**Kick-off: 12-port patch panel for 10-inch wall cabinets**

Installers of small office networks want twelve shielded Category 6A ports in half a rack unit. Fixed cables arrive at the rear and patch cords plug in at the front. We plan 20,000 a year. It is a middle-priced product: cost matters, but a failed link costs the customer more than the panel.

**Rack.** M6 screws on 236.5 mm centres, a clear opening of 222.25 mm, a front 254 mm wide, and at most 22.225 mm of height. Depth is at most 110 mm, leaving out the cables and any loose earth lead. Mass is at most 650 g, because cabinets hang on light walls.

**Ports.** Shielded RJ45 to IEC 60603-7-51. A latched cord must hold a 50 N pull. Each wire carries 1.5 A at 48 V. Near-end crosstalk loss must be at least 54, 46 and 34 dB at 100, 250 and 500 MHz.

**Cables.** Solid copper of 0.51 to 0.64 mm in cores up to 1.45 mm; screens 6 to 8.2 mm across. Installers carry 110 impact tools, which press with up to 150 N, and they often wire a panel that is already in the rack. Neither that nor 30 N of hanging cable may bend it for good. Every cable needs its screen earthed and its pull taken off the wires. One cable must be replaceable without loosening the others' screens.

**Earth.** At most 0.1 ohm from any port's shield to the rack's M6 earth screw.

**Cover.** The terminations are covered from above. The cover comes off by hand without tools, with a pull between 10 and 60 N, so that it neither rattles loose nor needs a lever.

**Environment.** Indoors, dry, 0 to 60 °C, no fan. Another panel may sit directly above or below.

## Design

**Twelve ports in 22 mm**

Height decides the layout. Two rows of jacks are out, so twelve stand side by side in a 222.25 mm opening. I choose a 16.6 mm pitch. Each jack is 16.2 mm wide over its shield, so neighbours clear by 0.4 mm and the row is 198.8 mm long in a 199.6 mm window.

From the underside up, the board's lower face is at 3 mm, the board takes 1.6, the shielded jack 15.2, a gap 0.6 and the steel lip 1.6. That makes 22.0 mm. The window has to cut into the lip's bend, and the jack's chin is cut back to pass over the sill.

Behind each jack its cable needs eight terminals. Laid across the panel, an eight-way block 35.2 mm long fits only five to a row, so twelve need three rows. With 10.8 mm between rows for wires and tool, those take 3 × 5.8 + 2 × 10.8 = 39 mm of depth. That would still fit, but the front rows' wires would have to wind between the rear blocks or over them, where only 2.5 mm is left under a cover, and the tracks would differ in length from port to port. Laid front to rear, each block sits behind its own jack, 5.8 mm wide in the 16.6 mm pitch, and the panel ends at 100 mm. All ports then get the same short tracks. One board carries all twelve.

**The blow of the impact tool**

The worst load is 150 N on the rearmost terminal, 52.3 mm behind the front: 150 × 52.3 = 7.8 N·m. The cables' 30 N at 100 mm is only 3 N·m.

The tray is one folding of 1.6 mm DC01 steel. Between the bend reliefs an ear joins the body over 16.8 mm of height. Under a middle port half the moment twists that strip: 3 × 3,900 / (16.8 × 1.6²) = 270 MPa of shear, too much for mild steel. Sheet of 2.3 mm would halve it, but adds about 140 g and 1.4 mm to the height stack. I keep 1.6 mm and weld a side brace from each ear to the floor. If one brace takes everything, its 14.6 mm neck sees 150 × 48.3 / (1.6 × 14.6² / 6) = 128 MPa. The brace tabs make the body 219 mm wide, inside the opening.

In the 1.6 mm between tab and rack a bare ear would still see 3 × 3,900 / (22 × 1.6²) = 208 MPa of shear by the same sum, and more under an end port. That is above what mild steel takes. So a 4 mm plate of S355MC steel is welded to the front of each ear, from the brace's tab to under the head of the rack screw, because only that screw keeps the ear's lower edge from lifting off the rack. If one plate takes the whole 7.8 N·m, it sees 3 × 7,800 / (20 × 4²) = 73 MPa of shear. Beside the screw's slot, where it is 13.5 mm wide, it sees at most 6 × 7,800 / (13.5 × 4²) = 217 MPa of bending, and this steel yields at 355. The two plates add 24 g.

Twelve M3 screws in clinched standoffs hold the board, two beside every block and 8.3 mm from its middle line. The floor steps up 3.2 mm behind the board. That leaves room for cable ties under the shelf, and the step and front sill stiffen the floor across its width.

**Springs under the plug**

Eight contacts at 1.02 mm pitch must each press a plug blade with about 1 N, in a jack 15.7 mm long. A strip 0.5 mm wide all along would be overstressed at its root, and wider roots don't fit in one row. So I use two rows, 1.4 mm apart. The long contact runs back under the plug's floor and then climbs. The short one dips beneath it to gain length. Their roots are 1.5 and 1.7 mm wide, tapering to 0.5 mm. Both are 0.4 mm phosphor bronze, gold plated. A small moulded carrier holds all eight upright until they are soldered.

The housing is flame-retardant glass-filled PBT. Its latch shoulders stand 8.4 mm ahead of the plug stop, and the plug needs 8.23 mm. At 50 N each shoulder shears over about 3.4 × 2.5 mm: 25 / 8.5 = 3 MPa. Two 2.35 mm pegs take the pull into the board at 50 / 8.7 = 6 MPa, helped by the shield's four soldered legs.

The tails enter the board right under the plug. On its four layers, whose copper the program leaves out, the pairs cross over, and small plates cancel the plug's own coupling, about 11 mm from the blades.

**Wires and screens**

Each terminal is a flat 0.5 mm tinned phosphor-bronze blade with a 0.4 mm slot, standing square to the wire in a polycarbonate block. Copper of 0.51 to 0.64 mm spreads each arm by 0.055 to 0.12 mm.

A screwed saddle for the screens would mean undoing a screw at each change, and a saddle shared by two cables would loosen both. I use a spring clamp of 0.2 mm stainless strip, screwed down for good, with a separate wing for each cable. Five double clamps and two end clamps serve twelve cables. Cables leave at 16 mm pitch, slightly closer than the ports, so that the end clamps' posts stay inside the side walls. Each runs straight out between two T-shaped teeth and is tied through slots in the shelf.

The shield is 0.2 mm nickel-plated brass, with two fingers that touch the plug's shell. The path to earth goes through its legs, the board's earth copper, the screws, the tray, an M4 stud and a 1.5 mm² lead. The clamps' land, the stud's seat and the spots where the end clamps touch the cover are masked from paint.

**A cover without screws**

The cover is 0.8 mm galvanised steel. At 1.6 mm its top alone would add 209 × 67 × 0.8 mm of steel, 88 g, and break the mass limit. Its side flanges hook under the ends of the lip, then swing down until leaning slots sit on two riveted pins. Holes in the flanges' tails click 0.4 mm over dimples in the tray's walls. The end clamps each have a finger that earths it.

**Making and assembling**

At 20,000 panels, tray, braces, ear plates and cover justify progressive dies, and so do shields, contacts and blades, which run from 240,000 to 1.9 million. These parts keep one thickness each. Housing, carrier and block are injection moulded, with their pockets open along the pull; only the plug cavity needs a slide. The clamps are formed on a multi-slide machine. Screws, standoffs, stud, nuts, washers, lugs and wire are bought.

The braces are welded in, and the plates onto the ears, before plating and painting. Standoffs and pins follow. Contacts go into carriers, short row first, carriers into housings from below, and shields on from the front. Blades are pressed into blocks. Jacks and blocks are soldered to the board, which is lowered behind the lip, slid forward 8.8 mm into the window and screwed down. Clamps, stud and lead follow, and the cover last.

**Check against the brief**

The panel can't be released until the blade's arms have been changed, the brace's bend has been worked out and the buyer has answered the question about the cover.

- Rack fit: met as drawn. Height 22.0 mm of 22.225, front 254 mm, body 219 mm, slots 7.5 mm wide on 236.5 mm. Paint and folding may add only 0.2 mm to the height, so the drawing must limit both. The loose lead has to be tucked in by hand as the panel enters the opening.
- Depth: met, 104 mm of 110: the tray's 100 mm and the 4 mm of the plates on its ears.
- Mass: not shown yet. The pieces as drawn come to about 605 g of 650; paint, solder and the board's copper have to be added, and the first panels weighed.
- 50 N on a cord: to be tested; the sums above leave ample margin, as this PBT takes some 50 MPa in shear.
- 1.5 A at 48 V: to be tested. The contact's narrowest section is 0.5 × 0.4 = 0.2 mm², so 7.5 A/mm² over a few millimetres.
- Crosstalk: to be tested. I estimate 55, 48 and 37 dB, only 1 to 3 dB clear. The cancelling plates will need trimming on the first boards.
- Plug contact force: the least favourable plug gets just over 1 N by estimate, barely above the 0.98 N that the plug standard asks. The first jacks must be gauged with real plugs. Wear over the mating cycles of IEC 60603-7-51 is to be tested too.
- Wire range: to be tested, but the blade must change first. By the plain beam formula the thickest copper puts 1.5 × 110,000 × 1.18 × 0.12 / 4.5² = 1,150 MPa in each arm, far more than phosphor bronze takes. That sets the arms, so a thin wire punched down after a thick one is the doubtful case. The arms need to be slimmer or longer.
- Screens of 6 to 8.2 mm: to be tested. The largest brings the clamp close to its elastic limit as it snaps in. Each has its own wing, so one cable can be changed alone, and its own tie takes the pull off the wires.
- 150 N and 30 N without lasting bend: to be tested. Brace and ear plate hold by calculation, even if one side takes everything, but the brace only just: 128 MPa, where DC01 is sure to take 140. The test belongs on an end port, and has to watch the bend between brace and tab, which the sums leave out. That bend must be worked out before release, and the brace made thicker if it yields. I expect the tray to give nearly 1 mm under the tool.
- Earth, 0.1 ohm: to be tested; it depends on the masked faces staying clean, and on the standoffs biting through the paint.
- Cover, 10 to 60 N: to be tested. I estimate 14 N at one rear corner and 47 N at both together. With another panel directly above, the cover can't swing up, so wiring in the rack is met only with free space above; otherwise this panel must first be unscrewed and drawn forward on slack left in its fixed cables. That takes a screwdriver, so there the cover misses "without tools". An impact tool couldn't get in from above there either, so I ask the buyer: may the panel be unscrewed in that case?
- 0 to 60 °C: the materials suit it; contact force after long heat is to be tested.
- Cost: not costed; parts and dies still have to be priced.

design.py (build123d, millimetres) builds the pieces and their assembly, and ends with product, the parts list, where each made piece names the folder of its shop programs. Its other words: bodies: what moves as one, the first standing still; joins: how the copies of a body hold; joints: a tree, each at 0 in the pose drawn; after: joints that move first; holds_by: the pair that keeps a setting, or hand, or load; stops: copies that meet at the end of a range; cables: drawn only; order: each copy with the way it comes from, and how far; show: about six seconds of the product at work; stands: false if it is held, hung or bolted down; mounted: what a wall, door or bench holds; comes_out: pulls right out; bends: pressed aside as the other moves; limbs: a latch, tab or flap that bends as part of its piece; yearly: how many are made in a year; spec: the ratings, loads, sizes and flows of such a product; turn: leaves its place by turning; tools: tool points with their payload.

FILE: design.py
"""Shielded patch panel for a 10 inch rack: half a unit high, twelve RJ45 ports, Category 6A."""
from math import cos, radians, sin, tan

from build123d import *


VOLTS, AMPS = 48, 1.5  # rating of each way

# Chassis
WIDTH, HEIGHT, DEPTH = 254, 22, 100
SHEET, BEND_R = 1.6, 0.8
BODY_X, LIP_Y, LIP_R, EAR_R = 105.5, 8.6, 4, 5
RACK_HOLES, RACK_SLOT = 236.5, (16.5, 7.5)  # 10 inch rack, M6 screws
RELIEF, RELIEF_Z = 2, 2.6  # reaches past the end of the bend
PORTS, PITCH = 12, 16.6
WINDOW_X, WINDOW_Z, WINDOW_ARC = 99.8, 6.1, 60  # the window runs this many degrees into the lip's bend
STEP_RISE = 3.2  # the floor steps up to the cable shelf
STEP_Y = 63.5
SHELF_Z = STEP_RISE + SHEET
NOTCH_X, NOTCH_Y, CORNER_R = 99, (50, 80.5), 1.5
WALL_X, WALL_Y, WALL_TOP, WALL_ROOT = 103.2, (60, 88.5), 15.3, (69, 78.5)
WALL_ARM_Z = 9.3  # lower edge of the arm that carries the dimple
DIMPLE_AT, DIMPLE_D, DIMPLE_H = (85, 12.3), 1.8, 0.8  # clicks 0.4 deep into the cover's hole
TOOTH_PITCH, TOOTH_W, TOOTH_TOP, TOOTH_R = 16, 7.8, 10, 0.8
NECK_W, NECK_TOP = 4.8, 7.4
TIE_Y, TIE_SLOT = 83.5, (5, 2.6)
PORT_X = [(n - (PORTS - 1) / 2) * PITCH for n in range(PORTS)]
TOOTH_X = [(n - PORTS / 2) * TOOTH_PITCH for n in range(PORTS + 1)]

# Side braces tie the floor to the ears, and carry the punch-down and the cables' weight
BRACE_X, BRACE_END, BRACE_H = 103, 48.5, 17.4
BRACE_TAB_X, BRACE_TAB_H = 109.5, 14.6  # inside the rack's opening of 222.25
BRACE_HOLE, BRACE_HOLE_Y = 4, 32  # locates it in the die and in the welding jig

# Ear plates stiffen the ears in front, from the braces' tabs to under the heads of the rack screws
PLATE_X, PLATE_T, PLATE_EDGE = (101, 126), 4, 1  # the ear stands out by this edge, which takes the weld

# Cover and its guide pins: it hooks under the lip, and swings down until its slots sit on the pins
COVER_T, COVER_R, COVER_X, COVER_TOP = 0.8, 0.8, 104.4, 21.9
COVER_Y = (9.1, 76.5)  # the top starts 0.5 behind the lip
NOSE_Y, NOSE_Z, NOSE_RELIEF, FLANGE_Z = 4.5, 20.1, 1, 1.9  # each flange reaches in between lip and floor, with room for paint
COVER_PRELOAD = 0.5  # degrees that the flanges are bent in, to press on the dimples
LEAN, FLARE = 20, 4  # the slots lean, and open toward their mouths
TAIL_Y, TAIL_Z, TAIL_RAMP, TAIL_ROOT_R = 88.5, (6.2, 18.8), (73, 78.5), 1.4
DETENT_D = 2.6
PIN_AT, PIN_D, PIN_L, PIN_R = (64.2, 9.2), 3.4, 2.4, 0.4  # places on the sides are (y, z)
PIN_TAIL, PIN_HOLE, PIN_HEAD = 2.4, 2.6, (3.6, 0.6)  # the tail swells to fill its hole
GUIDE_W, GUIDE_R, FLANGE_R = 4.1, 1.9, 4

# Jack: IEC 60603-7-51 opening for the 11.68 x 6.6 plug; z = 0 is the board's top
DRAFT, POCKET_R = 0.5, 0.3
JACK_W, JACK_H = 15.8, 15  # the shield stays 0.6 under the lip
CHIN_H, CHIN_L = 2.2, 1.8  # the underside is cut back to clear the window's sill
JACK_L = 15.7
MOUTH_W, MOUTH_Z, PLUG_STOP = 12.08, (4.05, 11), 11.8
KEYWAY = [(6.35, 12.5), (4.1, 14.2)]  # width and top of each step
LATCH_LIP = PLUG_STOP - 8.3  # IEC 60603-7: the plug's body ends 5.89 past its latch's shoulders, and its nose 2.34 further on
JACK_WALL, FLOOR_SKIN = 1.1, 0.8
WELL_W, WELL_Y = 9.2, 6.7
FLOOR_RELIEF = 0.6  # the floor's rear edge is undercut to clear the long contacts
FLOOR_SLOTS, FLOOR_SLOT_Y = (1, 2, 4, 6, 8), 5.2  # over these contacts the well reaches further forward
COMB_Y, COMB_H, COMB_SLOT, COMB_LEAD = 13.2, 0.9, 0.62, (0.8, 0.3)  # width and height of the lead-in
COMB_PLAY = 0.1  # over each tip: the comb only keeps them apart
PEG_D, PEG_L, PEG_X, PEG_Y = 2.35, 2.6, 6.3, 4  # the pegs find their holes before the tails do
CARRIER_W, CARRIER_L, CARRIER_H, CARRIER_Y, CARRIER_PLAY = 10, 3.2, 1, 4.2, 0.1  # its seat
ROOT_PLAY, ROOT_WEDGE = 0.04, 0.1  # each slot clears its contact's root in front, where two chamfers wedge it upright against the rear face
RIB_R, RIB_PITCH, RIB_CRUSH = 0.5, 1.8, 0.1  # tapered crush ribs at the carrier's ends, as moulded
FOIL = 0.2
SHIELD_MOUTH = [(12.5, 11.3), (6.9, 12.9), (4.6, JACK_H + FOIL)]  # width and top of each step
SHIELD_SILL = 3.8
FINGER_Z, FINGER_W, FINGER_L, FINGER_BEND = 7.4, 2.6, 5.8, 84.5
LEG_W, LEG_L, LEGS = 1, 2, {-1: (7.5, 12.5), 1: (9.7, 14.7)}  # y of the legs on each side
FLAP_W, SKIRT_Z, TOE_Z = 15, 1, 0.3  # rear flap; lower edges of the sides and of the face's toe
TAB_W, TAB_L, TAB_Z = 2.4, 1.4, 0.4  # between the legs a tab folds under the housing
TAB_Y = {side: sum(legs) / 2 for side, legs in LEGS.items()}

# Spring contacts: a plug of crimp height 5.89 to 6.15 meets them at 14 to 23 degrees, with 1.1 N or more (TIA-1096-A: 13 to 24, 0.98 at least)
# and 520 MPa at most. They have no preload, and taper from a wide root, so that they bend evenly. The short one dips under the long one,
# which gives it its travel and both their width. Only 11 mm lie between the plug's blades and the first cancelling plates
WIRE_W, WIRE_T, WIRE_R, WIRE_PITCH = 0.5, 0.4, 0.8, 1.02
WIRE_SLOPE = {"Long contact": 28, "Short contact": 25}
WIRE_TIP, WIRE_BARB, WIRE_BARB_Z = 12.9, 0.08, 0.3  # y of the tip, in the comb; a barb on each edge bites into the carrier
CONTACTS = {"Long contact": [(3.3, 2.95), (6.4, 2.95)], "Short contact": [(4.7, 4), (8.1, -0.3), (9.75, 4.6)]}  # corners (y, z) from the tail on
ROOT_Y = {kind: corners[0][0] for kind, corners in CONTACTS.items()}
ROOT_W = {"Long contact": 1.5, "Short contact": 1.7}
TAPER_Y = {"Long contact": (3.5, 8.2), "Short contact": (6.2, 9.5)}  # it ends below the plug's grooves
JACK_PINS = {n: "Short contact" if n % 2 else "Long contact" for n in range(1, 9)}
PIN_X = {n: (4.5 - n) * WIRE_PITCH for n in JACK_PINS}

# Terminal block for 110 impact tools: wire of 0.51 to 0.64 in cores to 1.45
PAIRS, PAIR_PITCH, WAY_PITCH, BLOCK_Y = 4, 8.8, 3.8, 37.2
BLOCK_W, BLOCK_H, BLOCK_FLOOR = 5.8, 12.5, 2
PEAK_W, PEAK_Z = 1, 14  # a peak between the two ways of a pair parts its wires
POCKETS, FUNNEL = [(2.6, 2.7), (0.9, 3.1)], 0.5  # room for the tool, and grooves that guide the blade
WIRE_SLOT = [(0.6, 7), (0.65, 11), (1.3, BLOCK_H)]  # half width and height: seat, throat, lead-in
BLADE_T, BLADE_W, BLADE_H = 0.5, (2.8, 2.5), 10.3  # square to the wire; width at the root and at the top
BLADE_SLOT, BLADE_SLOT_Z, BLADE_V = 0.4, 3.2, (1.6, 1.1)
STEM_W, STEM_TAIL, STEM_POINT, BARB, BARB_Z = 1.3, 0.8, 0.5, 0.1, 1  # a barb on each edge of the stem bites into the block's floor
BLOCK_L = PAIRS * PAIR_PITCH
PAIR_Y = [(n - (PAIRS - 1) / 2) * PAIR_PITCH for n in range(PAIRS)]
WAY_Y = [y + side * WAY_PITCH / 2 for y in PAIR_Y for side in (-1, 1)]

# Board
BOARD_W, BOARD_Y, BOARD_T, STANDOFF_H = 201.4, (1.8, 55.5), 1.6, 3
BOARD_TOP = STANDOFF_H + BOARD_T
SCREW_D, SCREW_L = 3, 4
HOLE = {"contact": 0.9, "blade": 1.2, "leg": 1.2, "peg": 2.5, "screw": 3.2, "standoff": 4.2}
BOARD_SCREWS = [(n * PITCH, y) for n in range(-5, 6, 2) for y in (27, 49)]  # between two ports

# Screen clamps: springs, screwed down for good on a plated land of the shelf
# A screen of 6 to 8.2 snaps in sideways under a wing, which presses it on that land with 2 to 11 N.
# The wing turns back under itself: the screen meets a round nose, and slides along a trailing tongue that it lifts
CLAMP_Y, CLAMP_X = 74.6, TOOTH_X[::2]  # in line with the teeth, so that each cable runs straight out between two
CLAMP_T, CLAMP_W, CLAMP_R, CLAMP_HOLE, COLLAR_H = 0.2, 12, 0.8, 3.2, 1.3
CLAMP_POST, TONGUE_R = 3.8, 2.5
CLAMP_WING = [(CLAMP_POST, CLAMP_T / 2), (3, 12.2), (12.3, 7.2), (9.4, 3.9), (6.7, 6.1)]  # middle line
WING_RADII = [CLAMP_R] * 3 + [TONGUE_R]
EARTH_RISE, EARTH_LEAD_IN, EARTH_PRELOAD = 9.8, 2.2, 5  # the end clamps' outer finger earths the cover; bent out 5 degrees, it presses with 2 N

# Earth stud and lead
STUD_AT, STUD_D, STUD_L, STUD_HOLE = (TOOTH_X[-1], 92.6), 4, 16, 4.3  # in line with the last tooth, clear of the last cable
WASHER_D, WASHER_T, TOOTHED_T, NUT_H = 8, 0.5, 0.9, 3.2
LUG_T, BARREL_D, BARREL_BORE, BARREL_L, BARREL_SEAM = 0.8, 3.8, 2.3, 5, 0.3
STUD_LUG, RACK_LUG = (8, STUD_HOLE, 7), (9.6, 6.5, 7.2)  # ring, hole, centre to barrel
LUG_TURN = 25  # the stud's lug points outward, away from the cables
LEAD_D, LEAD_Y, LEAD_BOW = 3, 95.5, (62.5, 10.8)  # as shipped the lead lies on the shelf, and bows up at this x and z; in the rack it goes off to the side

LOW = (Align.CENTER, Align.CENTER, Align.MIN)


def bent(points, radii, t):
    """Section of a strip of thickness t along a middle line, with these inner radii."""
    with BuildSketch(mode=Mode.PRIVATE) as section:
        with BuildLine():
            FilletPolyline(*points, radius=[r + t / 2 for r in radii])
        trace(line_width=t)
    return section.sketch


def rounded(corners):
    """Face from corners (x, y) or (x, y, radius)."""
    with BuildSketch(mode=Mode.PRIVATE) as shape:
        Polygon(*[c[:2] for c in corners], align=None)
        for x, y, r in (c for c in corners if len(c) == 3):
            fillet(shape.vertices().sort_by_distance((x, y, 0))[0], r)
    return shape.sketch


def slab(x, y, z, mode=Mode.SUBTRACT):
    """Box between two values on each axis."""
    with Locations((sum(x) / 2, sum(y) / 2, sum(z) / 2)):
        Box(*[abs(b - a) for a, b in (x, y, z)], mode=mode)


def sink(x, y, mouth, floor):
    """Cuts a drafted pocket along z, with these sizes at its mouth."""
    with BuildSketch(Plane.XY.offset(mouth)) as opening:
        with Locations((sum(x) / 2, sum(y) / 2)):
            RectangleRounded(abs(x[1] - x[0]), y[1] - y[0], POCKET_R)
    extrude(opening.sketch, abs(floor - mouth), dir=(0, 0, floor - mouth), taper=DRAFT, mode=Mode.SUBTRACT)


def mirrored(corners):
    """Corners reflected in x = 0, in the opposite order."""
    return [(-x, *rest) for x, *rest in corners[::-1]]


def span(width, centre=0):
    return centre - width / 2, centre + width / 2


MID, OUTER_R = SHEET / 2, BEND_R + SHEET
FLOOR_LINE = [(LIP_Y, HEIGHT - MID), (MID, HEIGHT - MID), (MID, MID), (STEP_Y, MID), (STEP_Y + STEP_RISE, SHELF_Z - MID), (DEPTH, SHELF_Z - MID)]
WALL_FOOT = SHELF_Z + BEND_R
WALL = [(WALL_ROOT[0], WALL_FOOT), (WALL_Y[0], WALL_FOOT, CORNER_R), (WALL_Y[0], WALL_TOP, CORNER_R), (WALL_Y[1], WALL_TOP, CORNER_R),
        (WALL_Y[1], WALL_ARM_Z, CORNER_R), (WALL_ROOT[1], WALL_ARM_Z, CORNER_R), (WALL_ROOT[1], WALL_FOOT)]
TOOTH_HALF = [(NECK_W / 2, WALL_FOOT), (NECK_W / 2, NECK_TOP, TOOTH_R / 2), (TOOTH_W / 2, NECK_TOP, TOOTH_R), (TOOTH_W / 2, TOOTH_TOP, TOOTH_R)]
TOOTH = TOOTH_HALF + mirrored(TOOTH_HALF)


def make_chassis():
    with BuildPart() as chassis:
        with BuildSketch(Plane.YZ):
            add(bent(FLOOR_LINE, [BEND_R] * 4, SHEET))
        extrude(amount=BODY_X, both=True)
        for side in (-1, 1):
            slab((side * NOTCH_X, side * WIDTH), NOTCH_Y, (0, HEIGHT))
        ends = chassis.edges().filter_by(Axis.Z).filter_by(lambda e: abs(e.center().X) > NOTCH_X - 1 and e.center().Y > SHEET + 1)
        fillet(ends.filter_by_position(Axis.Y, NOTCH_Y[0] - 1, DEPTH), CORNER_R)
        fillet(chassis.edges().filter_by(Axis.Z).filter_by_position(Axis.Y, LIP_Y - 0.1, LIP_Y + 0.1), LIP_R)
        # ears
        with BuildSketch(Plane.XZ):
            with Locations((0, HEIGHT / 2)):
                RectangleRounded(WIDTH, HEIGHT, EAR_R)
                with GridLocations(RACK_HOLES, 0, 2, 1):
                    SlotOverall(*RACK_SLOT, rotation=90, mode=Mode.SUBTRACT)
                with GridLocations(2 * BODY_X + RELIEF, HEIGHT, 2, 2):
                    SlotOverall(2 * RELIEF_Z, RELIEF, rotation=90, mode=Mode.SUBTRACT)
                with GridLocations(0, HEIGHT, 1, 2):
                    Rectangle(2 * BODY_X + RELIEF, 2 * OUTER_R, mode=Mode.SUBTRACT)
        extrude(amount=-SHEET)
        # window
        with BuildSketch(Plane.YZ):
            Polygon((0, WINDOW_Z), (OUTER_R, WINDOW_Z), (OUTER_R, HEIGHT - OUTER_R),
                    (OUTER_R - OUTER_R / tan(radians(WINDOW_ARC)), HEIGHT), (0, HEIGHT), align=None)
        extrude(amount=WINDOW_X, both=True, mode=Mode.SUBTRACT)
        # T-shaped teeth between the cables, and slots for the ties
        with BuildSketch():
            with Locations(*[(x, TIE_Y) for x in TOOTH_X]):
                SlotOverall(*TIE_SLOT, rotation=90)
            with Locations(*[(x, DEPTH) for x in TOOTH_X]):
                Rectangle(NECK_W, 2 * OUTER_R)
                with GridLocations(NECK_W + SHEET, 0, 2, 1):
                    SlotOverall(2 * (OUTER_R + SHEET), SHEET, rotation=90)
        extrude(amount=SHELF_Z, mode=Mode.SUBTRACT)
        with BuildPart(mode=Mode.PRIVATE) as tooth:
            with BuildSketch(Plane.YZ):
                add(bent([(DEPTH - OUTER_R - MID, SHELF_Z - MID), (DEPTH - MID, SHELF_Z - MID), (DEPTH - MID, NECK_TOP)], [BEND_R], SHEET))
            extrude(amount=NECK_W / 2, both=True)
            with BuildSketch(Plane.XZ.offset(-DEPTH)):
                add(rounded(TOOTH))
            extrude(amount=SHEET)
        with Locations(*[(x, 0) for x in TOOTH_X]):
            add(tooth.part)
        # side walls, each with a pin hole and a dimple
        with BuildPart(mode=Mode.PRIVATE) as wall:
            with BuildSketch(Plane.XZ.offset(-WALL_ROOT[0])):
                add(bent([(NOTCH_X, SHELF_Z - MID), (WALL_X - MID, SHELF_Z - MID), (WALL_X - MID, NECK_TOP)], [BEND_R], SHEET))
            extrude(amount=WALL_ROOT[0] - WALL_ROOT[1])
            with BuildSketch(Plane.YZ.offset(WALL_X)):
                add(rounded(WALL))
                with Locations(PIN_AT):
                    Circle(PIN_HOLE / 2, mode=Mode.SUBTRACT)
            extrude(amount=-SHEET)
            for x, mode in ((WALL_X, Mode.ADD), (WALL_X - SHEET, Mode.SUBTRACT)):
                with Locations(Plane.YZ.offset(x) * Pos(*DIMPLE_AT)):
                    Cone(DIMPLE_D / 2 + DIMPLE_H, DIMPLE_D / 2, DIMPLE_H, align=LOW, mode=mode)
        add(wall.part)
        mirror(wall.part, Plane.YZ)
        # M3 collars for the clamp screws; holes for standoffs and stud
        with Locations(*[(x, CLAMP_Y, STEP_RISE - COLLAR_H) for x in CLAMP_X]):
            Cylinder((SCREW_D + SHEET) / 2, COLLAR_H, align=LOW)
            Hole(SCREW_D / 2)
        with Locations(*BOARD_SCREWS):
            Hole(HOLE["standoff"] / 2)
        with Locations(STUD_AT):
            Hole(STUD_HOLE / 2)
    return chassis.part


BRACE_LINE = [(BRACE_TAB_X, SHEET + MID), (BRACE_X - MID, SHEET + MID), (BRACE_X - MID, BRACE_END)]
BRACE_HALF = [(BRACE_TAB_H / 2, SHEET + OUTER_R), (BRACE_TAB_H / 2, 2 * SHEET + OUTER_R, BEND_R / 2),
              (BRACE_H / 2, 2 * SHEET + OUTER_R, BEND_R), (BRACE_H / 2, BRACE_END, CORNER_R)]


def make_side_brace():
    """The right one, about its middle height; turned over, it is the left one."""
    with BuildPart() as brace:
        with BuildSketch():
            add(bent(BRACE_LINE, [BEND_R], SHEET))
        extrude(amount=BRACE_TAB_H / 2, both=True)
        fillet(brace.edges().filter_by(Axis.Y).group_by(Axis.X)[-1], CORNER_R)
        with BuildSketch(Plane.ZY.offset(-BRACE_X)):
            add(rounded(BRACE_HALF + mirrored(BRACE_HALF)))
        extrude(amount=SHEET)
        with Locations(Plane.YZ.offset(BRACE_X) * Pos(BRACE_HOLE_Y, 0)):
            Hole(BRACE_HOLE / 2, SHEET)
    return brace.part


def make_ear_plate():
    """The right one, about its middle height; turned over, it is the left one."""
    with BuildPart() as plate:
        with BuildSketch(Plane.XZ):
            with Locations((sum(PLATE_X) / 2, 0)):
                RectangleRounded(PLATE_X[1] - PLATE_X[0], HEIGHT - 2 * PLATE_EDGE, EAR_R - PLATE_EDGE)
            with Locations((RACK_HOLES / 2, 0)):
                SlotOverall(*RACK_SLOT, rotation=90, mode=Mode.SUBTRACT)
        extrude(amount=PLATE_T)
    return plate.part


def guide_edge(way, z):
    """Point at height z on the rear (way = 1) or front (-1) edge of the slot over the pin."""
    lean = radians(LEAN - way * FLARE)
    return PIN_AT[0] + way * GUIDE_W / 2 / cos(lean) + (z - PIN_AT[1]) * tan(lean), z


def guide_end(way):
    """Corner at the closed end of that slot, which sits on the pin."""
    lean, along = radians(LEAN), PIN_D / 2
    across = way * (GUIDE_W / 2 / cos(radians(FLARE)) - along * tan(radians(FLARE)))
    return PIN_AT[0] + across * cos(lean) + along * sin(lean), PIN_AT[1] - across * sin(lean) + along * cos(lean), GUIDE_R


COVER_KNEE, NOSE_ROOT = COVER_TOP - COVER_R - COVER_T, COVER_Y[0] - NOSE_RELIEF
FLANGE = [(COVER_Y[0], COVER_KNEE), *[(y, COVER_KNEE - NOSE_RELIEF, NOSE_RELIEF / 2 - 0.01) for y in (COVER_Y[0], NOSE_ROOT)],
          (NOSE_ROOT, NOSE_Z, COVER_R / 4), (NOSE_Y, NOSE_Z, COVER_R), (NOSE_Y, FLANGE_Z, FLANGE_R),
          (*guide_edge(-1, FLANGE_Z), FLANGE_R), guide_end(-1), guide_end(1), (*guide_edge(1, FLANGE_Z), COVER_R),
          (TAIL_RAMP[0], FLANGE_Z, FLANGE_R), (TAIL_RAMP[1], TAIL_Z[0], FLANGE_R / 2), (TAIL_Y, TAIL_Z[0], COVER_R), (TAIL_Y, TAIL_Z[1], COVER_R),
          (COVER_Y[1], TAIL_Z[1], TAIL_ROOT_R), (COVER_Y[1], COVER_KNEE)]
COVER_LINE = [(side * (COVER_X - COVER_T / 2), z) for side, z in
              ((-1, TAIL_Z[1] + COVER_R), (-1, COVER_TOP - COVER_T / 2), (1, COVER_TOP - COVER_T / 2), (1, TAIL_Z[1] + COVER_R))]


def make_cover():
    with BuildPart() as cover:
        with BuildSketch(Plane.XZ.offset(-COVER_Y[0])):
            add(bent(COVER_LINE, [COVER_R] * 2, COVER_T))
        extrude(amount=COVER_Y[0] - COVER_Y[1])
        with BuildSketch(Plane.YZ.offset(COVER_X), Plane.YZ.offset(COVER_T - COVER_X)):
            add(rounded(FLANGE))
            with Locations(DIMPLE_AT):
                Circle(DETENT_D / 2, mode=Mode.SUBTRACT)
        extrude(amount=-COVER_T)
    return cover.part


def make_guide_pin(blank=False):
    """Shoulder rivet; z = 0 is the wall's outer face. The blank's tail is not yet upset."""
    head_d, head_h = PIN_HEAD
    with BuildPart() as pin:
        Cylinder(PIN_D / 2, PIN_L, align=LOW)
        fillet(pin.edges().group_by(Axis.Z)[-1], PIN_R)
        with BuildSketch():
            Circle((PIN_TAIL if blank else PIN_HOLE) / 2)
        extrude(amount=-(SHEET * PIN_HOLE ** 2 + head_h * head_d ** 2) / PIN_TAIL ** 2 if blank else -SHEET)
        if not blank:
            with Locations((0, 0, -SHEET - head_h)):
                Cylinder(head_d / 2, head_h, align=LOW)
    return pin.part

def plug_cavity():
    """Room for the plug, its latch and the shield's fingers."""
    with BuildPart(mode=Mode.PRIVATE) as cavity:
        with BuildSketch(Plane.XZ):
            with Locations((0, sum(MOUTH_Z) / 2)):
                Rectangle(MOUTH_W, MOUTH_Z[1] - MOUTH_Z[0])
        extrude(amount=PLUG_STOP, dir=(0, 1, 0), taper=DRAFT)
        for width, top in KEYWAY:
            with BuildSketch(Plane.XZ):
                with Locations((0, top)):
                    Rectangle(width, top - FINGER_Z, align=(Align.CENTER, Align.MAX))
            extrude(amount=LATCH_LIP, dir=(0, 1, 0), taper=DRAFT)
        with BuildSketch(Plane.XZ):
            with Locations((0, FINGER_Z)):
                Rectangle(MOUTH_W + 6 * FOIL, FINGER_W + 3 * FOIL)
        extrude(amount=FINGER_L + 1, dir=(0, 1, 0), taper=DRAFT)
    return cavity.part


TIP_Z = {kind: z + (WIRE_TIP - y) * tan(radians(WIRE_SLOPE[kind])) for kind, (*_, (y, z)) in CONTACTS.items()}
COMB_TOP = {kind: z + WIRE_T / 2 + COMB_PLAY for kind, z in TIP_Z.items()}

def make_jack_housing():
    with BuildPart() as housing:
        with BuildSketch():
            Rectangle(JACK_W, 2 * JACK_L)
        extrude(amount=JACK_H, taper=DRAFT)
        split(bisect_by=Plane.XZ, keep=Keep.BOTTOM)
        chamfer(housing.edges().group_by(Axis.Z)[-1], FOIL)
        add(plug_cavity(), mode=Mode.SUBTRACT)
        slab(span(JACK_W), (0, CHIN_L), (0, CHIN_H))
        # the latch springs up into this channel, behind the keyway's shoulders
        rear, under, teeth = JACK_L - JACK_WALL, MOUTH_Z[0] - JACK_WALL, min(COMB_TOP.values()) - COMB_H
        sink(span(KEYWAY[0][0] + 2 * POCKET_R), (LATCH_LIP - FOIL / 2, rear), JACK_H, MOUTH_Z[1] - FOIL)
        for side in (-1, 1):
            sink((side * (KEYWAY[0][0] / 2 + POCKET_R + JACK_WALL), side * (JACK_W / 2 - JACK_WALL)), (JACK_WALL, rear), JACK_H, MOUTH_Z[1] + JACK_WALL)
            slab((side * PEG_X, side * JACK_W), span(TAB_W + 2 * FOIL, TAB_Y[side]), (0, TAB_Z + FOIL))
        # from below: coring, seat for the carrier, well for the springs, comb for their tips
        sink(span(JACK_W - 2 * JACK_WALL), (WELL_Y, rear), 0, under)
        sink(span(MOUTH_W), (COMB_Y, rear - FOIL), under, MOUTH_Z[1] - JACK_WALL - FOIL)
        slab(span(CARRIER_W), span(CARRIER_L, CARRIER_Y), (0, CARRIER_H))
        slab(span(WELL_W), (CHIN_L + JACK_WALL - FOIL, PLUG_STOP), (0, MOUTH_Z[0] - FLOOR_SKIN))
        slab(span(WELL_W), (WELL_Y - FLOOR_RELIEF, PLUG_STOP), (0, MOUTH_Z[0] - FLOOR_RELIEF))
        slab(span(WELL_W), (WELL_Y, COMB_Y + FOIL), (0, teeth))
        for n in FLOOR_SLOTS:
            slab(span(COMB_SLOT, PIN_X[n]), (FLOOR_SLOT_Y, WELL_Y), (0, teeth))
        with BuildSketch(Plane.XZ.offset(-PLUG_STOP)):
            for n, kind in JACK_PINS.items():
                slot = [(COMB_LEAD[0] / 2, teeth), (COMB_SLOT / 2, teeth + COMB_LEAD[1]), (COMB_SLOT / 2, COMB_TOP[kind])]
                with Locations((PIN_X[n], 0)):
                    Polygon(*slot, *mirrored(slot), align=None)
        extrude(amount=PLUG_STOP - COMB_Y - FOIL, mode=Mode.SUBTRACT)
        with BuildSketch():
            with Locations((-PEG_X, PEG_Y), (PEG_X, PEG_Y)):
                Circle(PEG_D / 2)
        extrude(amount=-PEG_L)
        chamfer(housing.edges().group_by(Axis.Z)[0], 0.4)
    return housing.part


def contact_line(kind):
    """Middle line (y, z): up the tail, back under the jack's floor, and up into the plug's way."""
    return [(ROOT_Y[kind], -LEG_L), *CONTACTS[kind], (WIRE_TIP, TIP_Z[kind])]


def root_edge(kind):
    """Half width and height, from the tail's point to the carrier's top: tail, lead-in, barb."""
    half = ROOT_W[kind] / 2
    return [(WIRE_W / 2, -LEG_L), (WIRE_W / 2, 0), (half, WIRE_BARB_Z), (half - WIRE_BARB, WIRE_BARB_Z), (half, CARRIER_H)]


def make_contact(kind):
    half, (wide, narrow) = ROOT_W[kind] / 2, TAPER_Y[kind]
    plan = [(half, 0), (half, wide), (WIRE_W / 2, narrow), (WIRE_W / 2, JACK_L)]
    with BuildPart() as contact:
        with BuildSketch(Plane.YZ):
            add(bent(contact_line(kind), [WIRE_R] * len(CONTACTS[kind]), WIRE_T))
        extrude(amount=ROOT_W[kind], both=True)
        with BuildSketch():
            Polygon(*plan, *mirrored(plan), align=None)
        extrude(amount=JACK_H, both=True, mode=Mode.INTERSECT)
        with BuildSketch(Plane.XZ.offset(-ROOT_Y[kind])):
            with Locations((0, CARRIER_H)):
                Rectangle(2 * ROOT_W[kind], CARRIER_H + LEG_L, align=(Align.CENTER, Align.MAX))
            Polygon(*root_edge(kind), *mirrored(root_edge(kind)), align=None, mode=Mode.SUBTRACT)
        extrude(amount=WIRE_T, both=True, mode=Mode.SUBTRACT)
    return contact.part


def make_contact_carrier():
    with BuildPart() as carrier:
        Box(CARRIER_W - CARRIER_PLAY, CARRIER_L - CARRIER_PLAY, CARRIER_H, align=LOW)
        with GridLocations(CARRIER_W + 2 * (RIB_CRUSH - RIB_R), RIB_PITCH, 2, 2):
            Cone(RIB_R, RIB_R - RIB_CRUSH, CARRIER_H, align=LOW)
        with BuildSketch():
            for n, kind in JACK_PINS.items():
                half, front = ROOT_W[kind] / 2 - WIRE_BARB, -WIRE_T / 2 - ROOT_PLAY
                slot = [(half - ROOT_WEDGE, front), (half, front + ROOT_WEDGE), (half, WIRE_T / 2)]
                with Locations((PIN_X[n], ROOT_Y[kind] - CARRIER_Y)):
                    Polygon(*slot, *mirrored(slot), align=None)
        extrude(amount=CARRIER_H, mode=Mode.SUBTRACT)
    return carrier.part


SHIELD_X, SHIELD_Z = (JACK_W + FOIL) / 2, JACK_H + FOIL / 2  # middle of the foil
FLAP_FLAT, TAB_FLAT = 1 + SHIELD_Z - SKIRT_Z, SKIRT_Z - TAB_Z + TAB_L - FOIL
# The face wraps under the chin, and its toe stands behind the window's sill
FACE_LINE = [(1, SHIELD_Z), (-FOIL / 2, SHIELD_Z), (-FOIL / 2, CHIN_H - FOIL), (CHIN_L - FOIL / 2, CHIN_H - FOIL), (CHIN_L - FOIL / 2, TOE_Z)]


def finger_line(side):
    """Middle line (x, y) of the finger on one side of the mouth."""
    x, y, bend = SHIELD_MOUTH[0][0] / 2, -FOIL / 2, radians(FINGER_BEND)
    return [(side * SHIELD_X, y), (side * x, y), (side * (x - FINGER_L * cos(bend)), y + FINGER_L * sin(bend))]


def make_jack_shield(blank=False):
    """In the housing's frame. The blank's rear flap and side tabs are not yet folded."""
    rear, mouth_x = JACK_L + FOIL / 2, SHIELD_MOUTH[0][0] / 2
    with BuildPart() as shield:
        with BuildSketch(Plane.XZ.offset(-FOIL)):
            add(bent([(-SHIELD_X, SKIRT_Z), (-SHIELD_X, SHIELD_Z), (SHIELD_X, SHIELD_Z), (SHIELD_X, SKIRT_Z)], [FOIL] * 2, FOIL))
        extrude(amount=2 * FOIL - JACK_L)
        slab(span(2 * JACK_W), (0, CHIN_L), (0, CHIN_H))
        with BuildSketch(Plane.YZ):
            add(bent(FACE_LINE, [FOIL] * 3, FOIL))
            if blank:
                with Locations((JACK_L - 1, SHIELD_Z)):
                    Rectangle(FLAP_FLAT, FOIL, align=(Align.MIN, Align.CENTER))
            else:
                add(bent([(JACK_L - 1, SHIELD_Z), (rear, SHIELD_Z), (rear, SKIRT_Z)], [FOIL], FOIL))
        extrude(amount=FLAP_W / 2, both=True)
        slab(span(JACK_W + 2 * FOIL), (-FOIL, 0), (CHIN_H + FOIL, JACK_H - FOIL), Mode.ADD)
        for width, top in SHIELD_MOUTH:
            slab(span(width), (-FOIL, FOIL), (SHIELD_SILL, top))
        for side, legs in LEGS.items():
            for y in legs:
                slab(span(FOIL, side * SHIELD_X), span(LEG_W, y), (-LEG_L, SKIRT_Z), Mode.ADD)
            if blank:
                slab(span(FOIL, side * SHIELD_X), span(TAB_W, TAB_Y[side]), (SKIRT_Z - TAB_FLAT, SKIRT_Z), Mode.ADD)
            else:
                with BuildSketch(Plane.XZ.offset(-TAB_Y[side])):
                    add(bent([(side * SHIELD_X, SKIRT_Z), (side * SHIELD_X, TAB_Z), (side * (SHIELD_X - TAB_L), TAB_Z)], [FOIL], FOIL))
                extrude(amount=TAB_W / 2, both=True)
            # a finger folds in from each side of the mouth, and leans into the plug's way
            slab(span(4 * FOIL, side * mouth_x), (-FOIL, 0), span(FINGER_W + 3 * FOIL, FINGER_Z))
            with BuildSketch(Plane.XY.offset(FINGER_Z)):
                add(bent(finger_line(side), [FOIL], FOIL))
            extrude(amount=FINGER_W / 2, both=True)
    return shield.part


def make_terminal_block():
    way, outer = WAY_PITCH / 2, PAIR_PITCH / 2
    comb = [(PEAK_W / 2, PEAK_Z), *[(way - half, z) for half, z in WIRE_SLOT[1::-1]], *[(way + half, z) for half, z in WIRE_SLOT],
            (outer, BLOCK_H), (outer, PEAK_Z)]
    stem = [(BLADE_T / 2, 0), (BLADE_T / 2, BLOCK_FLOOR - FUNNEL), (BLADE_T / 2 + FUNNEL, BLOCK_FLOOR)]
    with BuildPart() as block:
        with BuildSketch():
            Rectangle(BLOCK_W, BLOCK_L)
        extrude(amount=PEAK_Z, taper=DRAFT)
        for y in WAY_Y:
            for width, length in POCKETS:
                sink(span(width), span(length, y), PEAK_Z, BLOCK_FLOOR)
        # two wire slots to a pair, each with a lead-in
        with BuildSketch(Plane.YZ):
            with Locations(*[(y, 0) for y in PAIR_Y]):
                Polygon(*comb, align=None)
                Polygon(*mirrored(comb), align=None)
        extrude(amount=BLOCK_W, both=True, mode=Mode.SUBTRACT)
        # the blade's stem passes the floor through a funnel
        with BuildSketch(*[Plane.XZ.offset(y) for y in WAY_Y]):
            Polygon(*stem, *mirrored(stem), align=None)
        extrude(amount=STEM_W / 2, both=True, mode=Mode.SUBTRACT)
    return block.part


BLADE_HALF = [(STEM_POINT / 2, -LEG_L), (STEM_TAIL / 2, STEM_POINT - LEG_L), (STEM_TAIL / 2, 0), (STEM_W / 2 + BARB, BARB_Z), (STEM_W / 2, BARB_Z),
              (STEM_W / 2, BLOCK_FLOOR), (BLADE_W[0] / 2, BLOCK_FLOOR), (BLADE_W[1] / 2, BLADE_H, 0.2), (BLADE_V[0] / 2, BLADE_H),
              (BLADE_SLOT / 2, BLADE_H - BLADE_V[1]), (BLADE_SLOT / 2, BLADE_SLOT_Z, 0.19)]
BLADE = BLADE_HALF + mirrored(BLADE_HALF)


def make_blade():
    with BuildPart() as blade:
        with BuildSketch(Plane.XZ):
            add(rounded(BLADE))
        extrude(amount=BLADE_T / 2, both=True)
    return blade.part


# Holes of one port, from its middle line and the chassis front
PORT_HOLES = {"contact": [(PIN_X[n], FOIL + ROOT_Y[kind]) for n, kind in JACK_PINS.items()], "blade": [(0, BLOCK_Y + y) for y in WAY_Y],
              "leg": [(side * SHIELD_X, FOIL + y) for side in LEGS for y in LEGS[side]], "peg": [(side * PEG_X, FOIL + PEG_Y) for side in (-1, 1)]}


def make_board():
    with BuildPart() as board:
        with BuildSketch():
            with Locations((0, sum(BOARD_Y) / 2)):
                Rectangle(BOARD_W, BOARD_Y[1] - BOARD_Y[0])
            for kind, holes in PORT_HOLES.items():
                with Locations(*[(port + x, y) for port in PORT_X for x, y in holes]):
                    Circle(HOLE[kind] / 2, mode=Mode.SUBTRACT)
            with Locations(*BOARD_SCREWS):
                Circle(HOLE["screw"] / 2, mode=Mode.SUBTRACT)
        extrude(amount=BOARD_T)
    return board.part


# The finger leans out over the wall at 45 degrees, touches the cover's flange with its knee, and turns back as a lead-in
KNEE_REACH = COVER_X - COVER_T - CLAMP_X[-1] - CLAMP_T / 2 + (CLAMP_R + CLAMP_T / 2) * (2 ** 0.5 - 1)
KNEE_Z = EARTH_RISE + KNEE_REACH - CLAMP_POST
EARTH_FINGER = [CLAMP_WING[0], (CLAMP_POST, EARTH_RISE), (KNEE_REACH, KNEE_Z), (KNEE_REACH - EARTH_LEAD_IN, KNEE_Z + EARTH_LEAD_IN)]
CLAMPS = {"Screen clamp": (CLAMP_WING, WING_RADII), "End clamp": (EARTH_FINGER, [CLAMP_R] * 3)}  # what each has on its +x side


def make_clamp(kind):
    line, radii = CLAMPS[kind]
    with BuildPart() as clamp:
        with BuildSketch(Plane.XZ):
            add(bent(mirrored(CLAMP_WING) + line, WING_RADII[::-1] + radii, CLAMP_T))
        extrude(amount=CLAMP_W / 2, both=True)
        Hole(CLAMP_HOLE / 2)
    return clamp.part


def make_ring(outer, bore, height):
    """Bought: washers, and self-clinching standoffs, whose hexagon head and undercut sink into the floor and are left out."""
    with BuildPart() as ring:
        Cylinder(outer / 2, height, align=LOW)
        Hole(bore / 2)
    return ring.part


def make_screw():
    """Bought: ISO 7045 M3."""
    with BuildPart() as screw:
        Cylinder(5.6 / 2, 2.4, align=LOW)
        fillet(screw.edges().group_by(Axis.Z)[-1], 1.3)
        with BuildSketch():
            Circle(SCREW_D / 2)
        extrude(amount=-SCREW_L)
        with Locations((0, 0, 2.4)):
            Box(3, 0.7, 3, mode=Mode.SUBTRACT)
            Box(0.7, 3, 3, mode=Mode.SUBTRACT)
    return screw.part


def make_earth_stud():
    """Bought: ISO 7380 M4. It stands head down, and the first nut locks it to the shelf."""
    with BuildPart() as stud:
        Cylinder(7.6 / 2, 2.2, align=LOW)
        fillet(stud.edges().group_by(Axis.Z)[-1], 1.9)
        with BuildSketch():
            Circle(STUD_D / 2)
        extrude(amount=-STUD_L)
        chamfer(stud.edges().group_by(Axis.Z)[0], 0.5)
        with BuildSketch(Plane.XY.offset(2.2)):
            RegularPolygon(2.5 / 2, 6, major_radius=False)
        extrude(amount=-1.3, mode=Mode.SUBTRACT)
    return stud.part


def make_nut():
    """Bought: ISO 4032 M4."""
    with BuildPart() as nut:
        Cylinder(8.2 / 2, NUT_H, align=LOW)
        chamfer(nut.edges().filter_by(GeomType.CIRCLE), 0.5)
        with BuildSketch():
            RegularPolygon(7 / 2, 6, major_radius=False)
            Circle(STUD_D / 2, mode=Mode.SUBTRACT)
        extrude(amount=NUT_H, mode=Mode.INTERSECT)
    return nut.part


def make_lug(ring, hole, reach):
    """Bought ring terminal; its rolled barrel lies along +x."""
    with BuildPart() as lug:
        with BuildSketch() as tongue:
            Circle(ring / 2)
            Rectangle(reach + 1, BARREL_BORE, align=(Align.MIN, Align.CENTER))
            fillet(tongue.vertices().filter_by_position(Axis.X, 0, ring / 2), BARREL_D)
            Circle(hole / 2, mode=Mode.SUBTRACT)
        extrude(amount=LUG_T)
        with BuildSketch(Plane.YZ.offset(reach)):
            with Locations((0, BARREL_D / 2)):
                Circle(BARREL_D / 2)
                Circle(BARREL_BORE / 2, mode=Mode.SUBTRACT)
                Rectangle(BARREL_SEAM, BARREL_D, align=(Align.CENTER, Align.MIN), mode=Mode.SUBTRACT)
        extrude(amount=BARREL_L)
    return lug.part


JACKS = [Pos(x, FOIL, BOARD_TOP) for x in PORT_X]
# Heights on the earth stud: toothed washer, nut, washer, lug, washer, toothed washer, nut
STACK = [SHELF_Z + sum((TOOTHED_T, NUT_H, WASHER_T, LUG_T, WASHER_T, TOOTHED_T)[:n]) for n in range(7)]
STUD_LUG_AT = Pos(*STUD_AT, STACK[3] + LUG_T) * Rot(0, 0, LUG_TURN) * Rot(180, 0, 0)
RACK_LUG_AT = Pos(-113.2, 95, 7.4) * Rot(0, 0, -8) * Rot(0, -7, 0) * Rot(65, 0, 0)

if __name__ == "__main__":
    chassis, plate, cover, pin, board = make_chassis(), make_ear_plate(), make_cover(), make_guide_pin(), make_board()
    housing, shield, carrier = make_jack_housing(), make_jack_shield(), make_contact_carrier()
    block, blade, brace, clamp, end_clamp = make_terminal_block(), make_blade(), make_side_brace(), make_clamp("Screen clamp"), make_clamp("End clamp")
    screw, standoff = make_screw(), make_ring(HOLE["standoff"], SCREW_D, STANDOFF_H)
    nut, washer, toothed_washer = make_nut(), make_ring(WASHER_D, STUD_HOLE, WASHER_T), make_ring(WASHER_D, STUD_HOLE, TOOTHED_T)
    shapes = {kind: make_contact(kind) for kind in CONTACTS}
    contacts = {kind: [jack * Pos(PIN_X[n], 0, 0) * shapes[kind] for jack in JACKS for n in JACK_PINS if JACK_PINS[n] == kind] for kind in CONTACTS}
    assembly = Compound(children=[
        Location() * chassis,  # Chassis-1
        *[Pos(0, 0, SHEET + BRACE_H / 2) * Rot(0, turn, 0) * brace for turn in (180, 0)],  # Side brace
        *[Pos(0, 0, HEIGHT / 2) * Rot(0, turn, 0) * plate for turn in (180, 0)],  # Ear plate
        Location() * cover,  # Cover-1
        *[Pos(side * WALL_X, *PIN_AT) * Rot(0, side * 90, 0) * pin for side in (-1, 1)],  # Guide pin
        *[Pos(*at) * standoff for at in BOARD_SCREWS],  # Standoff
        Pos(0, 0, STANDOFF_H) * board,  # Board-1
        *[Pos(*at, BOARD_TOP) * screw for at in BOARD_SCREWS],  # Board screw
        *[jack * housing for jack in JACKS],  # Jack housing
        *[jack * shield for jack in JACKS],  # Jack shield
        *[jack * Pos(0, CARRIER_Y, 0) * carrier for jack in JACKS],  # Contact carrier
        *contacts["Long contact"],  # Long contact
        *contacts["Short contact"],  # Short contact
        *[Pos(x, BLOCK_Y, BOARD_TOP) * block for x in PORT_X],  # Terminal block
        *[Pos(x, BLOCK_Y + y, BOARD_TOP) * Rot(0, 0, 90) * blade for x in PORT_X for y in WAY_Y],  # IDC blade
        *[Pos(x, CLAMP_Y, SHELF_Z) * clamp for x in CLAMP_X[1:-1]],  # Screen clamp
        *[Pos(CLAMP_X[n], CLAMP_Y, SHELF_Z) * Rot(0, 0, turn) * end_clamp for n, turn in ((0, 180), (-1, 0))],  # End clamp
        *[Pos(x, CLAMP_Y, SHELF_Z + CLAMP_T) * screw for x in CLAMP_X],  # Clamp screw
        Pos(*STUD_AT, STEP_RISE) * Rot(180, 0, 0) * make_earth_stud(),  # Earth stud-1
        *[Pos(*STUD_AT, z) * toothed_washer for z in (STACK[0], STACK[5])],  # Toothed washer
        *[Pos(*STUD_AT, z) * nut for z in (STACK[1], STACK[6])],  # Earth nut
        *[Pos(*STUD_AT, z) * washer for z in (STACK[2], STACK[4])],  # Washer
        STUD_LUG_AT * make_lug(*STUD_LUG),  # Stud lug-1
        RACK_LUG_AT * make_lug(*RACK_LUG),  # Rack lug-1
    ])


def copies(piece, count, group=0):
    """Names of the group-th set of count copies."""
    return [f"{piece}-{group * count + n + 1}" for n in range(count)]


def made(piece, material, finish, **more):
    return {piece: {"folder": piece.lower().replace(" ", "_"), "material": material, "finish": finish, **more}}


def port(n):
    """Joins and steps of assembly of one jack and its terminal block."""
    housing, shield, carrier, block = (f"{piece}-{n + 1}" for piece in ("Jack housing", "Jack shield", "Contact carrier", "Terminal block"))
    long, short = (copies(kind, list(JACK_PINS.values()).count(kind), n) for kind in CONTACTS)
    springs = long + short
    blades = copies("IDC blade", len(WAY_Y), n)
    joins = [[shield, housing, "crimp"], [carrier, housing, "press"], *[[name, carrier, "press"] for name in springs],
             *[[name, block, "press"] for name in blades], *[[name, "Board-1", "solder"] for name in (shield, *springs, *blades)]]
    steps = [{"group": f"contacts {n + 1}", "steps": [{"put": [carrier]}, *[{"put": row, "from": UP, "travel": 10} for row in (short, long)]]},
             {"group": f"jack {n + 1}", "steps": [{"put": [housing]}, {"put": [f"@contacts {n + 1}"], "from": DOWN, "travel": 10},
                                                  {"put": [shield], "from": FRONT, "travel": 40}]},
             {"group": f"block {n + 1}", "steps": [{"put": [block]}, {"put": blades, "from": UP, "travel": 18}]}]
    return joins, steps


UP, DOWN, FRONT, LEFT = [0, 0, 1], [0, 0, -1], [0, -1, 0], [-1, 0, 0]

BOW_X, SPREAD = COVER_X - COVER_T - COVER_R, 2.7  # the flanges spread by bowing the whole top, not just at their bends
FLANGES = {"left flange": -1, "right flange": 1}
HOOK, SWING = [0, 7.9, HEIGHT - SHEET], 18  # the cover swings up about the ends of the lip, and is then drawn out
DRAW = [0, cos(radians(SWING)), sin(radians(SWING))]
STANDOFFS, BRACES, END_CLAMPS = copies("Standoff", len(BOARD_SCREWS)), copies("Side brace", 2), copies("End clamp", 2)
PLATES = copies("Ear plate", 2)


def lead_end(place, lug, way):
    return list((place * Pos(lug[2] + BARREL_L, 0, BARREL_D / 2)).position), list(way * place.x_axis.direction)

# The lead loops round behind the last two teeth, comes back between the next two, and lies along the shelf
LEAD = [lead_end(STUD_LUG_AT, STUD_LUG, 1), ([110, 106, LEAD_D], [-0.6, 0.8, -0.3]), ([90, 108, LEAD_D / 2], [-1, -0.2, 0]),
        ([TOOTH_X[-2] - TOOTH_PITCH / 2, DEPTH - MID, NECK_TOP], [-0.7, -0.65, 0.3]), ([LEAD_BOW[0], LEAD_Y, LEAD_BOW[1]], LEFT),
        *[([x, LEAD_Y, SHELF_Z + LEAD_D / 2], LEFT) for x in (45, -80)], lead_end(RACK_LUG_AT, RACK_LUG, -1)]

product = {
    "name": "Shielded patch panel, 10 inch, 0.5U, 12 ports, Category 6A",
    "yearly": 20000,
    "pieces": {
        **made("Chassis", "steel DC01", "#2b2b2d paint"),
        **made("Side brace", "steel DC01", "#2b2b2d paint"),
        **made("Ear plate", "steel S355MC", "#2b2b2d paint"),
        **made("Cover", "galvanised steel DX51D", "#2b2b2d paint"),
        **made("Guide pin", "cold-heading steel C10C", "blackened steel", set=True),
        **made("Board", "FR4", "green plastic"),
        **made("Jack housing", "PBT-GF30 V0", "white plastic"),
        **made("Jack shield", "brass C260", "nickel", flexible=True, set=True),
        **made("Contact carrier", "PBT-GF30 V0", "black plastic"),
        **made("Long contact", "phosphor bronze", "gold", flexible=True),
        **made("Short contact", "phosphor bronze", "gold", flexible=True),
        **made("Terminal block", "PC V0", "white plastic"),
        **made("IDC blade", "phosphor bronze", "tin"),
        **made("Screen clamp", "stainless spring steel 301", "stainless steel", flexible=True),
        **made("End clamp", "stainless spring steel 301", "stainless steel", flexible=True),
        "Standoff": {"bought": f"STANDOFF M3x{STANDOFF_H}"},
        "Board screw": {"bought": f"ISO7045 M3x{SCREW_L}"},
        "Clamp screw": {"bought": f"ISO7045 M3x{SCREW_L}"},
        "Earth stud": {"bought": f"ISO7380 M{STUD_D}x{STUD_L}", "finish": "blackened steel"},
        "Toothed washer": {"bought": "toothed lock washer DIN 6798 A4.3", "material": "spring steel", "finish": "zinc steel", "grams": 0.2},
        "Earth nut": {"bought": "ISO4032 M4", "finish": "zinc steel"},
        "Washer": {"bought": "small washer ISO 7092 M4", "material": "steel", "finish": "zinc steel", "grams": 0.14},
        "Stud lug": {"bought": "crimp ring terminal M4, 1.5 to 2.5 mm2", "material": "copper", "finish": "tin", "grams": 0.7},
        "Rack lug": {"bought": "crimp ring terminal M6, 1.5 to 2.5 mm2", "material": "copper", "finish": "tin", "grams": 0.8},
    },
    "bodies": {"frame": ["Chassis-1"], "cover": ["Cover-1"]},
    "joins": [*[[name, "Chassis-1", "weld"] for name in BRACES],  # laser welded: round the tab, and along the floor
              *[[name, "Chassis-1", "weld"] for name in PLATES],  # laser welded round the plate, wherever the ear backs its edge
              *[[name, "Chassis-1", "press"] for name in STANDOFFS],  # clinched from below
              *[[name, "Chassis-1", "stake"] for name in copies("Guide pin", 2)],
              *[join for n in range(PORTS) for join in port(n)[0]]],
    "limbs": [{"name": name, "of": "Cover-1", "box": [[min(side * BOW_X, side * WIDTH), 0, 0], [max(side * BOW_X, side * WIDTH), DEPTH, HEIGHT + 1]],
               "at": [side * BOW_X, sum(COVER_Y) / 2, COVER_TOP - COVER_T / 2], "axis": [0, -side, 0], "range": [0, SPREAD]} for name, side in FLANGES.items()],
    # The dimples themselves spread the flanges, and hold each rear corner of the seated cover against 14 N;
    # it is held by hand only off its seat
    "joints": [{"name": "cover", "type": "turn-slide", "on": "frame", "moves": "cover", "at": HOOK, "axis": DRAW, "about": [1, 0, 0],
                "range": {"turn": [0, SWING], "slide": [0, 100]}, "after": {**dict.fromkeys(FLANGES, SPREAD), "cover.turn": SWING},
                "comes_out": True, "holds_by": "hand"}],
    "stops": [{"joint": "cover.turn", "at": 0, "between": list(pair)} for pair in zip(FLANGES, copies("Guide pin", 2))],
    "bends": [[name, "Cover-1"] for name in END_CLAMPS],
    "cables": [{"d": LEAD_D, "finish": "yellow plastic", "through": [["frame", *point] for point in LEAD]}],
    "order": [
        {"group": "tray", "steps": [{"put": ["Chassis-1"]}, {"put": BRACES, "path": [[0, LIP_Y, 0], [0, 0, 25]]},
                                    {"put": PLATES, "from": FRONT, "travel": 10}]},
        {"put": ["@tray"]},
        {"put": STANDOFFS, "from": DOWN, "travel": 20},
        {"put": ["Guide pin-1"], "from": LEFT, "travel": 10},
        {"put": ["Guide pin-2"], "from": [1, 0, 0], "travel": 10},
        *[step for n in range(PORTS) for step in port(n)[1]],
        {"group": "board", "steps": [{"put": ["Board-1"]},
                                     *[{"put": [f"@{unit} {n + 1}"], "from": UP, "travel": 20} for unit in ("jack", "block") for n in range(PORTS)]]},
        {"put": ["@board"], "path": [[0, LIP_Y + FOIL, 0], [0, 0, 30]]},
        {"put": copies("Board screw", len(BOARD_SCREWS)), "from": UP, "travel": 25},
        *[{"put": names, "from": UP, "travel": 25} for names in (
            copies("Screen clamp", len(CLAMP_X) - 2), END_CLAMPS, copies("Clamp screw", len(CLAMP_X)))],
        {"put": ["Earth stud-1"], "from": DOWN, "travel": 20},
        # both lugs are crimped on the lead beforehand, and the rack lug hangs on it
        *[{"put": [name], "from": UP, "travel": 25} for name in (
            "Toothed washer-1", "Earth nut-1", "Washer-1", "Stud lug-1", "Washer-2", "Toothed washer-2", "Earth nut-2", "Rack lug-1")],
        {"put": ["Cover-1"], "turn": {"at": HOOK, "axis": [1, 0, 0], "angle": SWING}, "from": DRAW, "travel": 100},
    ],
    "show": [{"move": dict.fromkeys(FLANGES, SPREAD), "seconds": 0.4}, {"move": {"cover.turn": SWING}, "seconds": 1.2},
             {"move": {"cover.slide": 60}, "seconds": 1.4}, {"move": {"cover.slide": 0}, "seconds": 1.4},
             {"move": {"cover.turn": 0}, "seconds": 1.2}, {"move": dict.fromkeys(FLANGES, 0), "seconds": 0.4}],
    "stands": False, "mounted": ["Chassis-1"],
    "spec": {"size": [WIDTH, PLATE_T + DEPTH, HEIGHT], "grams": 605, "volts": VOLTS,
             "amps": {f"{piece}-1": AMPS for piece in (*CONTACTS, "IDC blade")},
             "mates": [["Jack housing-1", "RJ45 jack"], ["Chassis-1", f"holes {RACK_HOLES}"]],
             "swap": {"pull": FRONT, "grip": "Chassis-1", "tools": True},
             "loads": [{"on": "Jack housing-6", "newtons": 50, "way": FRONT}, {"on": "Terminal block-6", "newtons": 150, "way": DOWN}]},
}
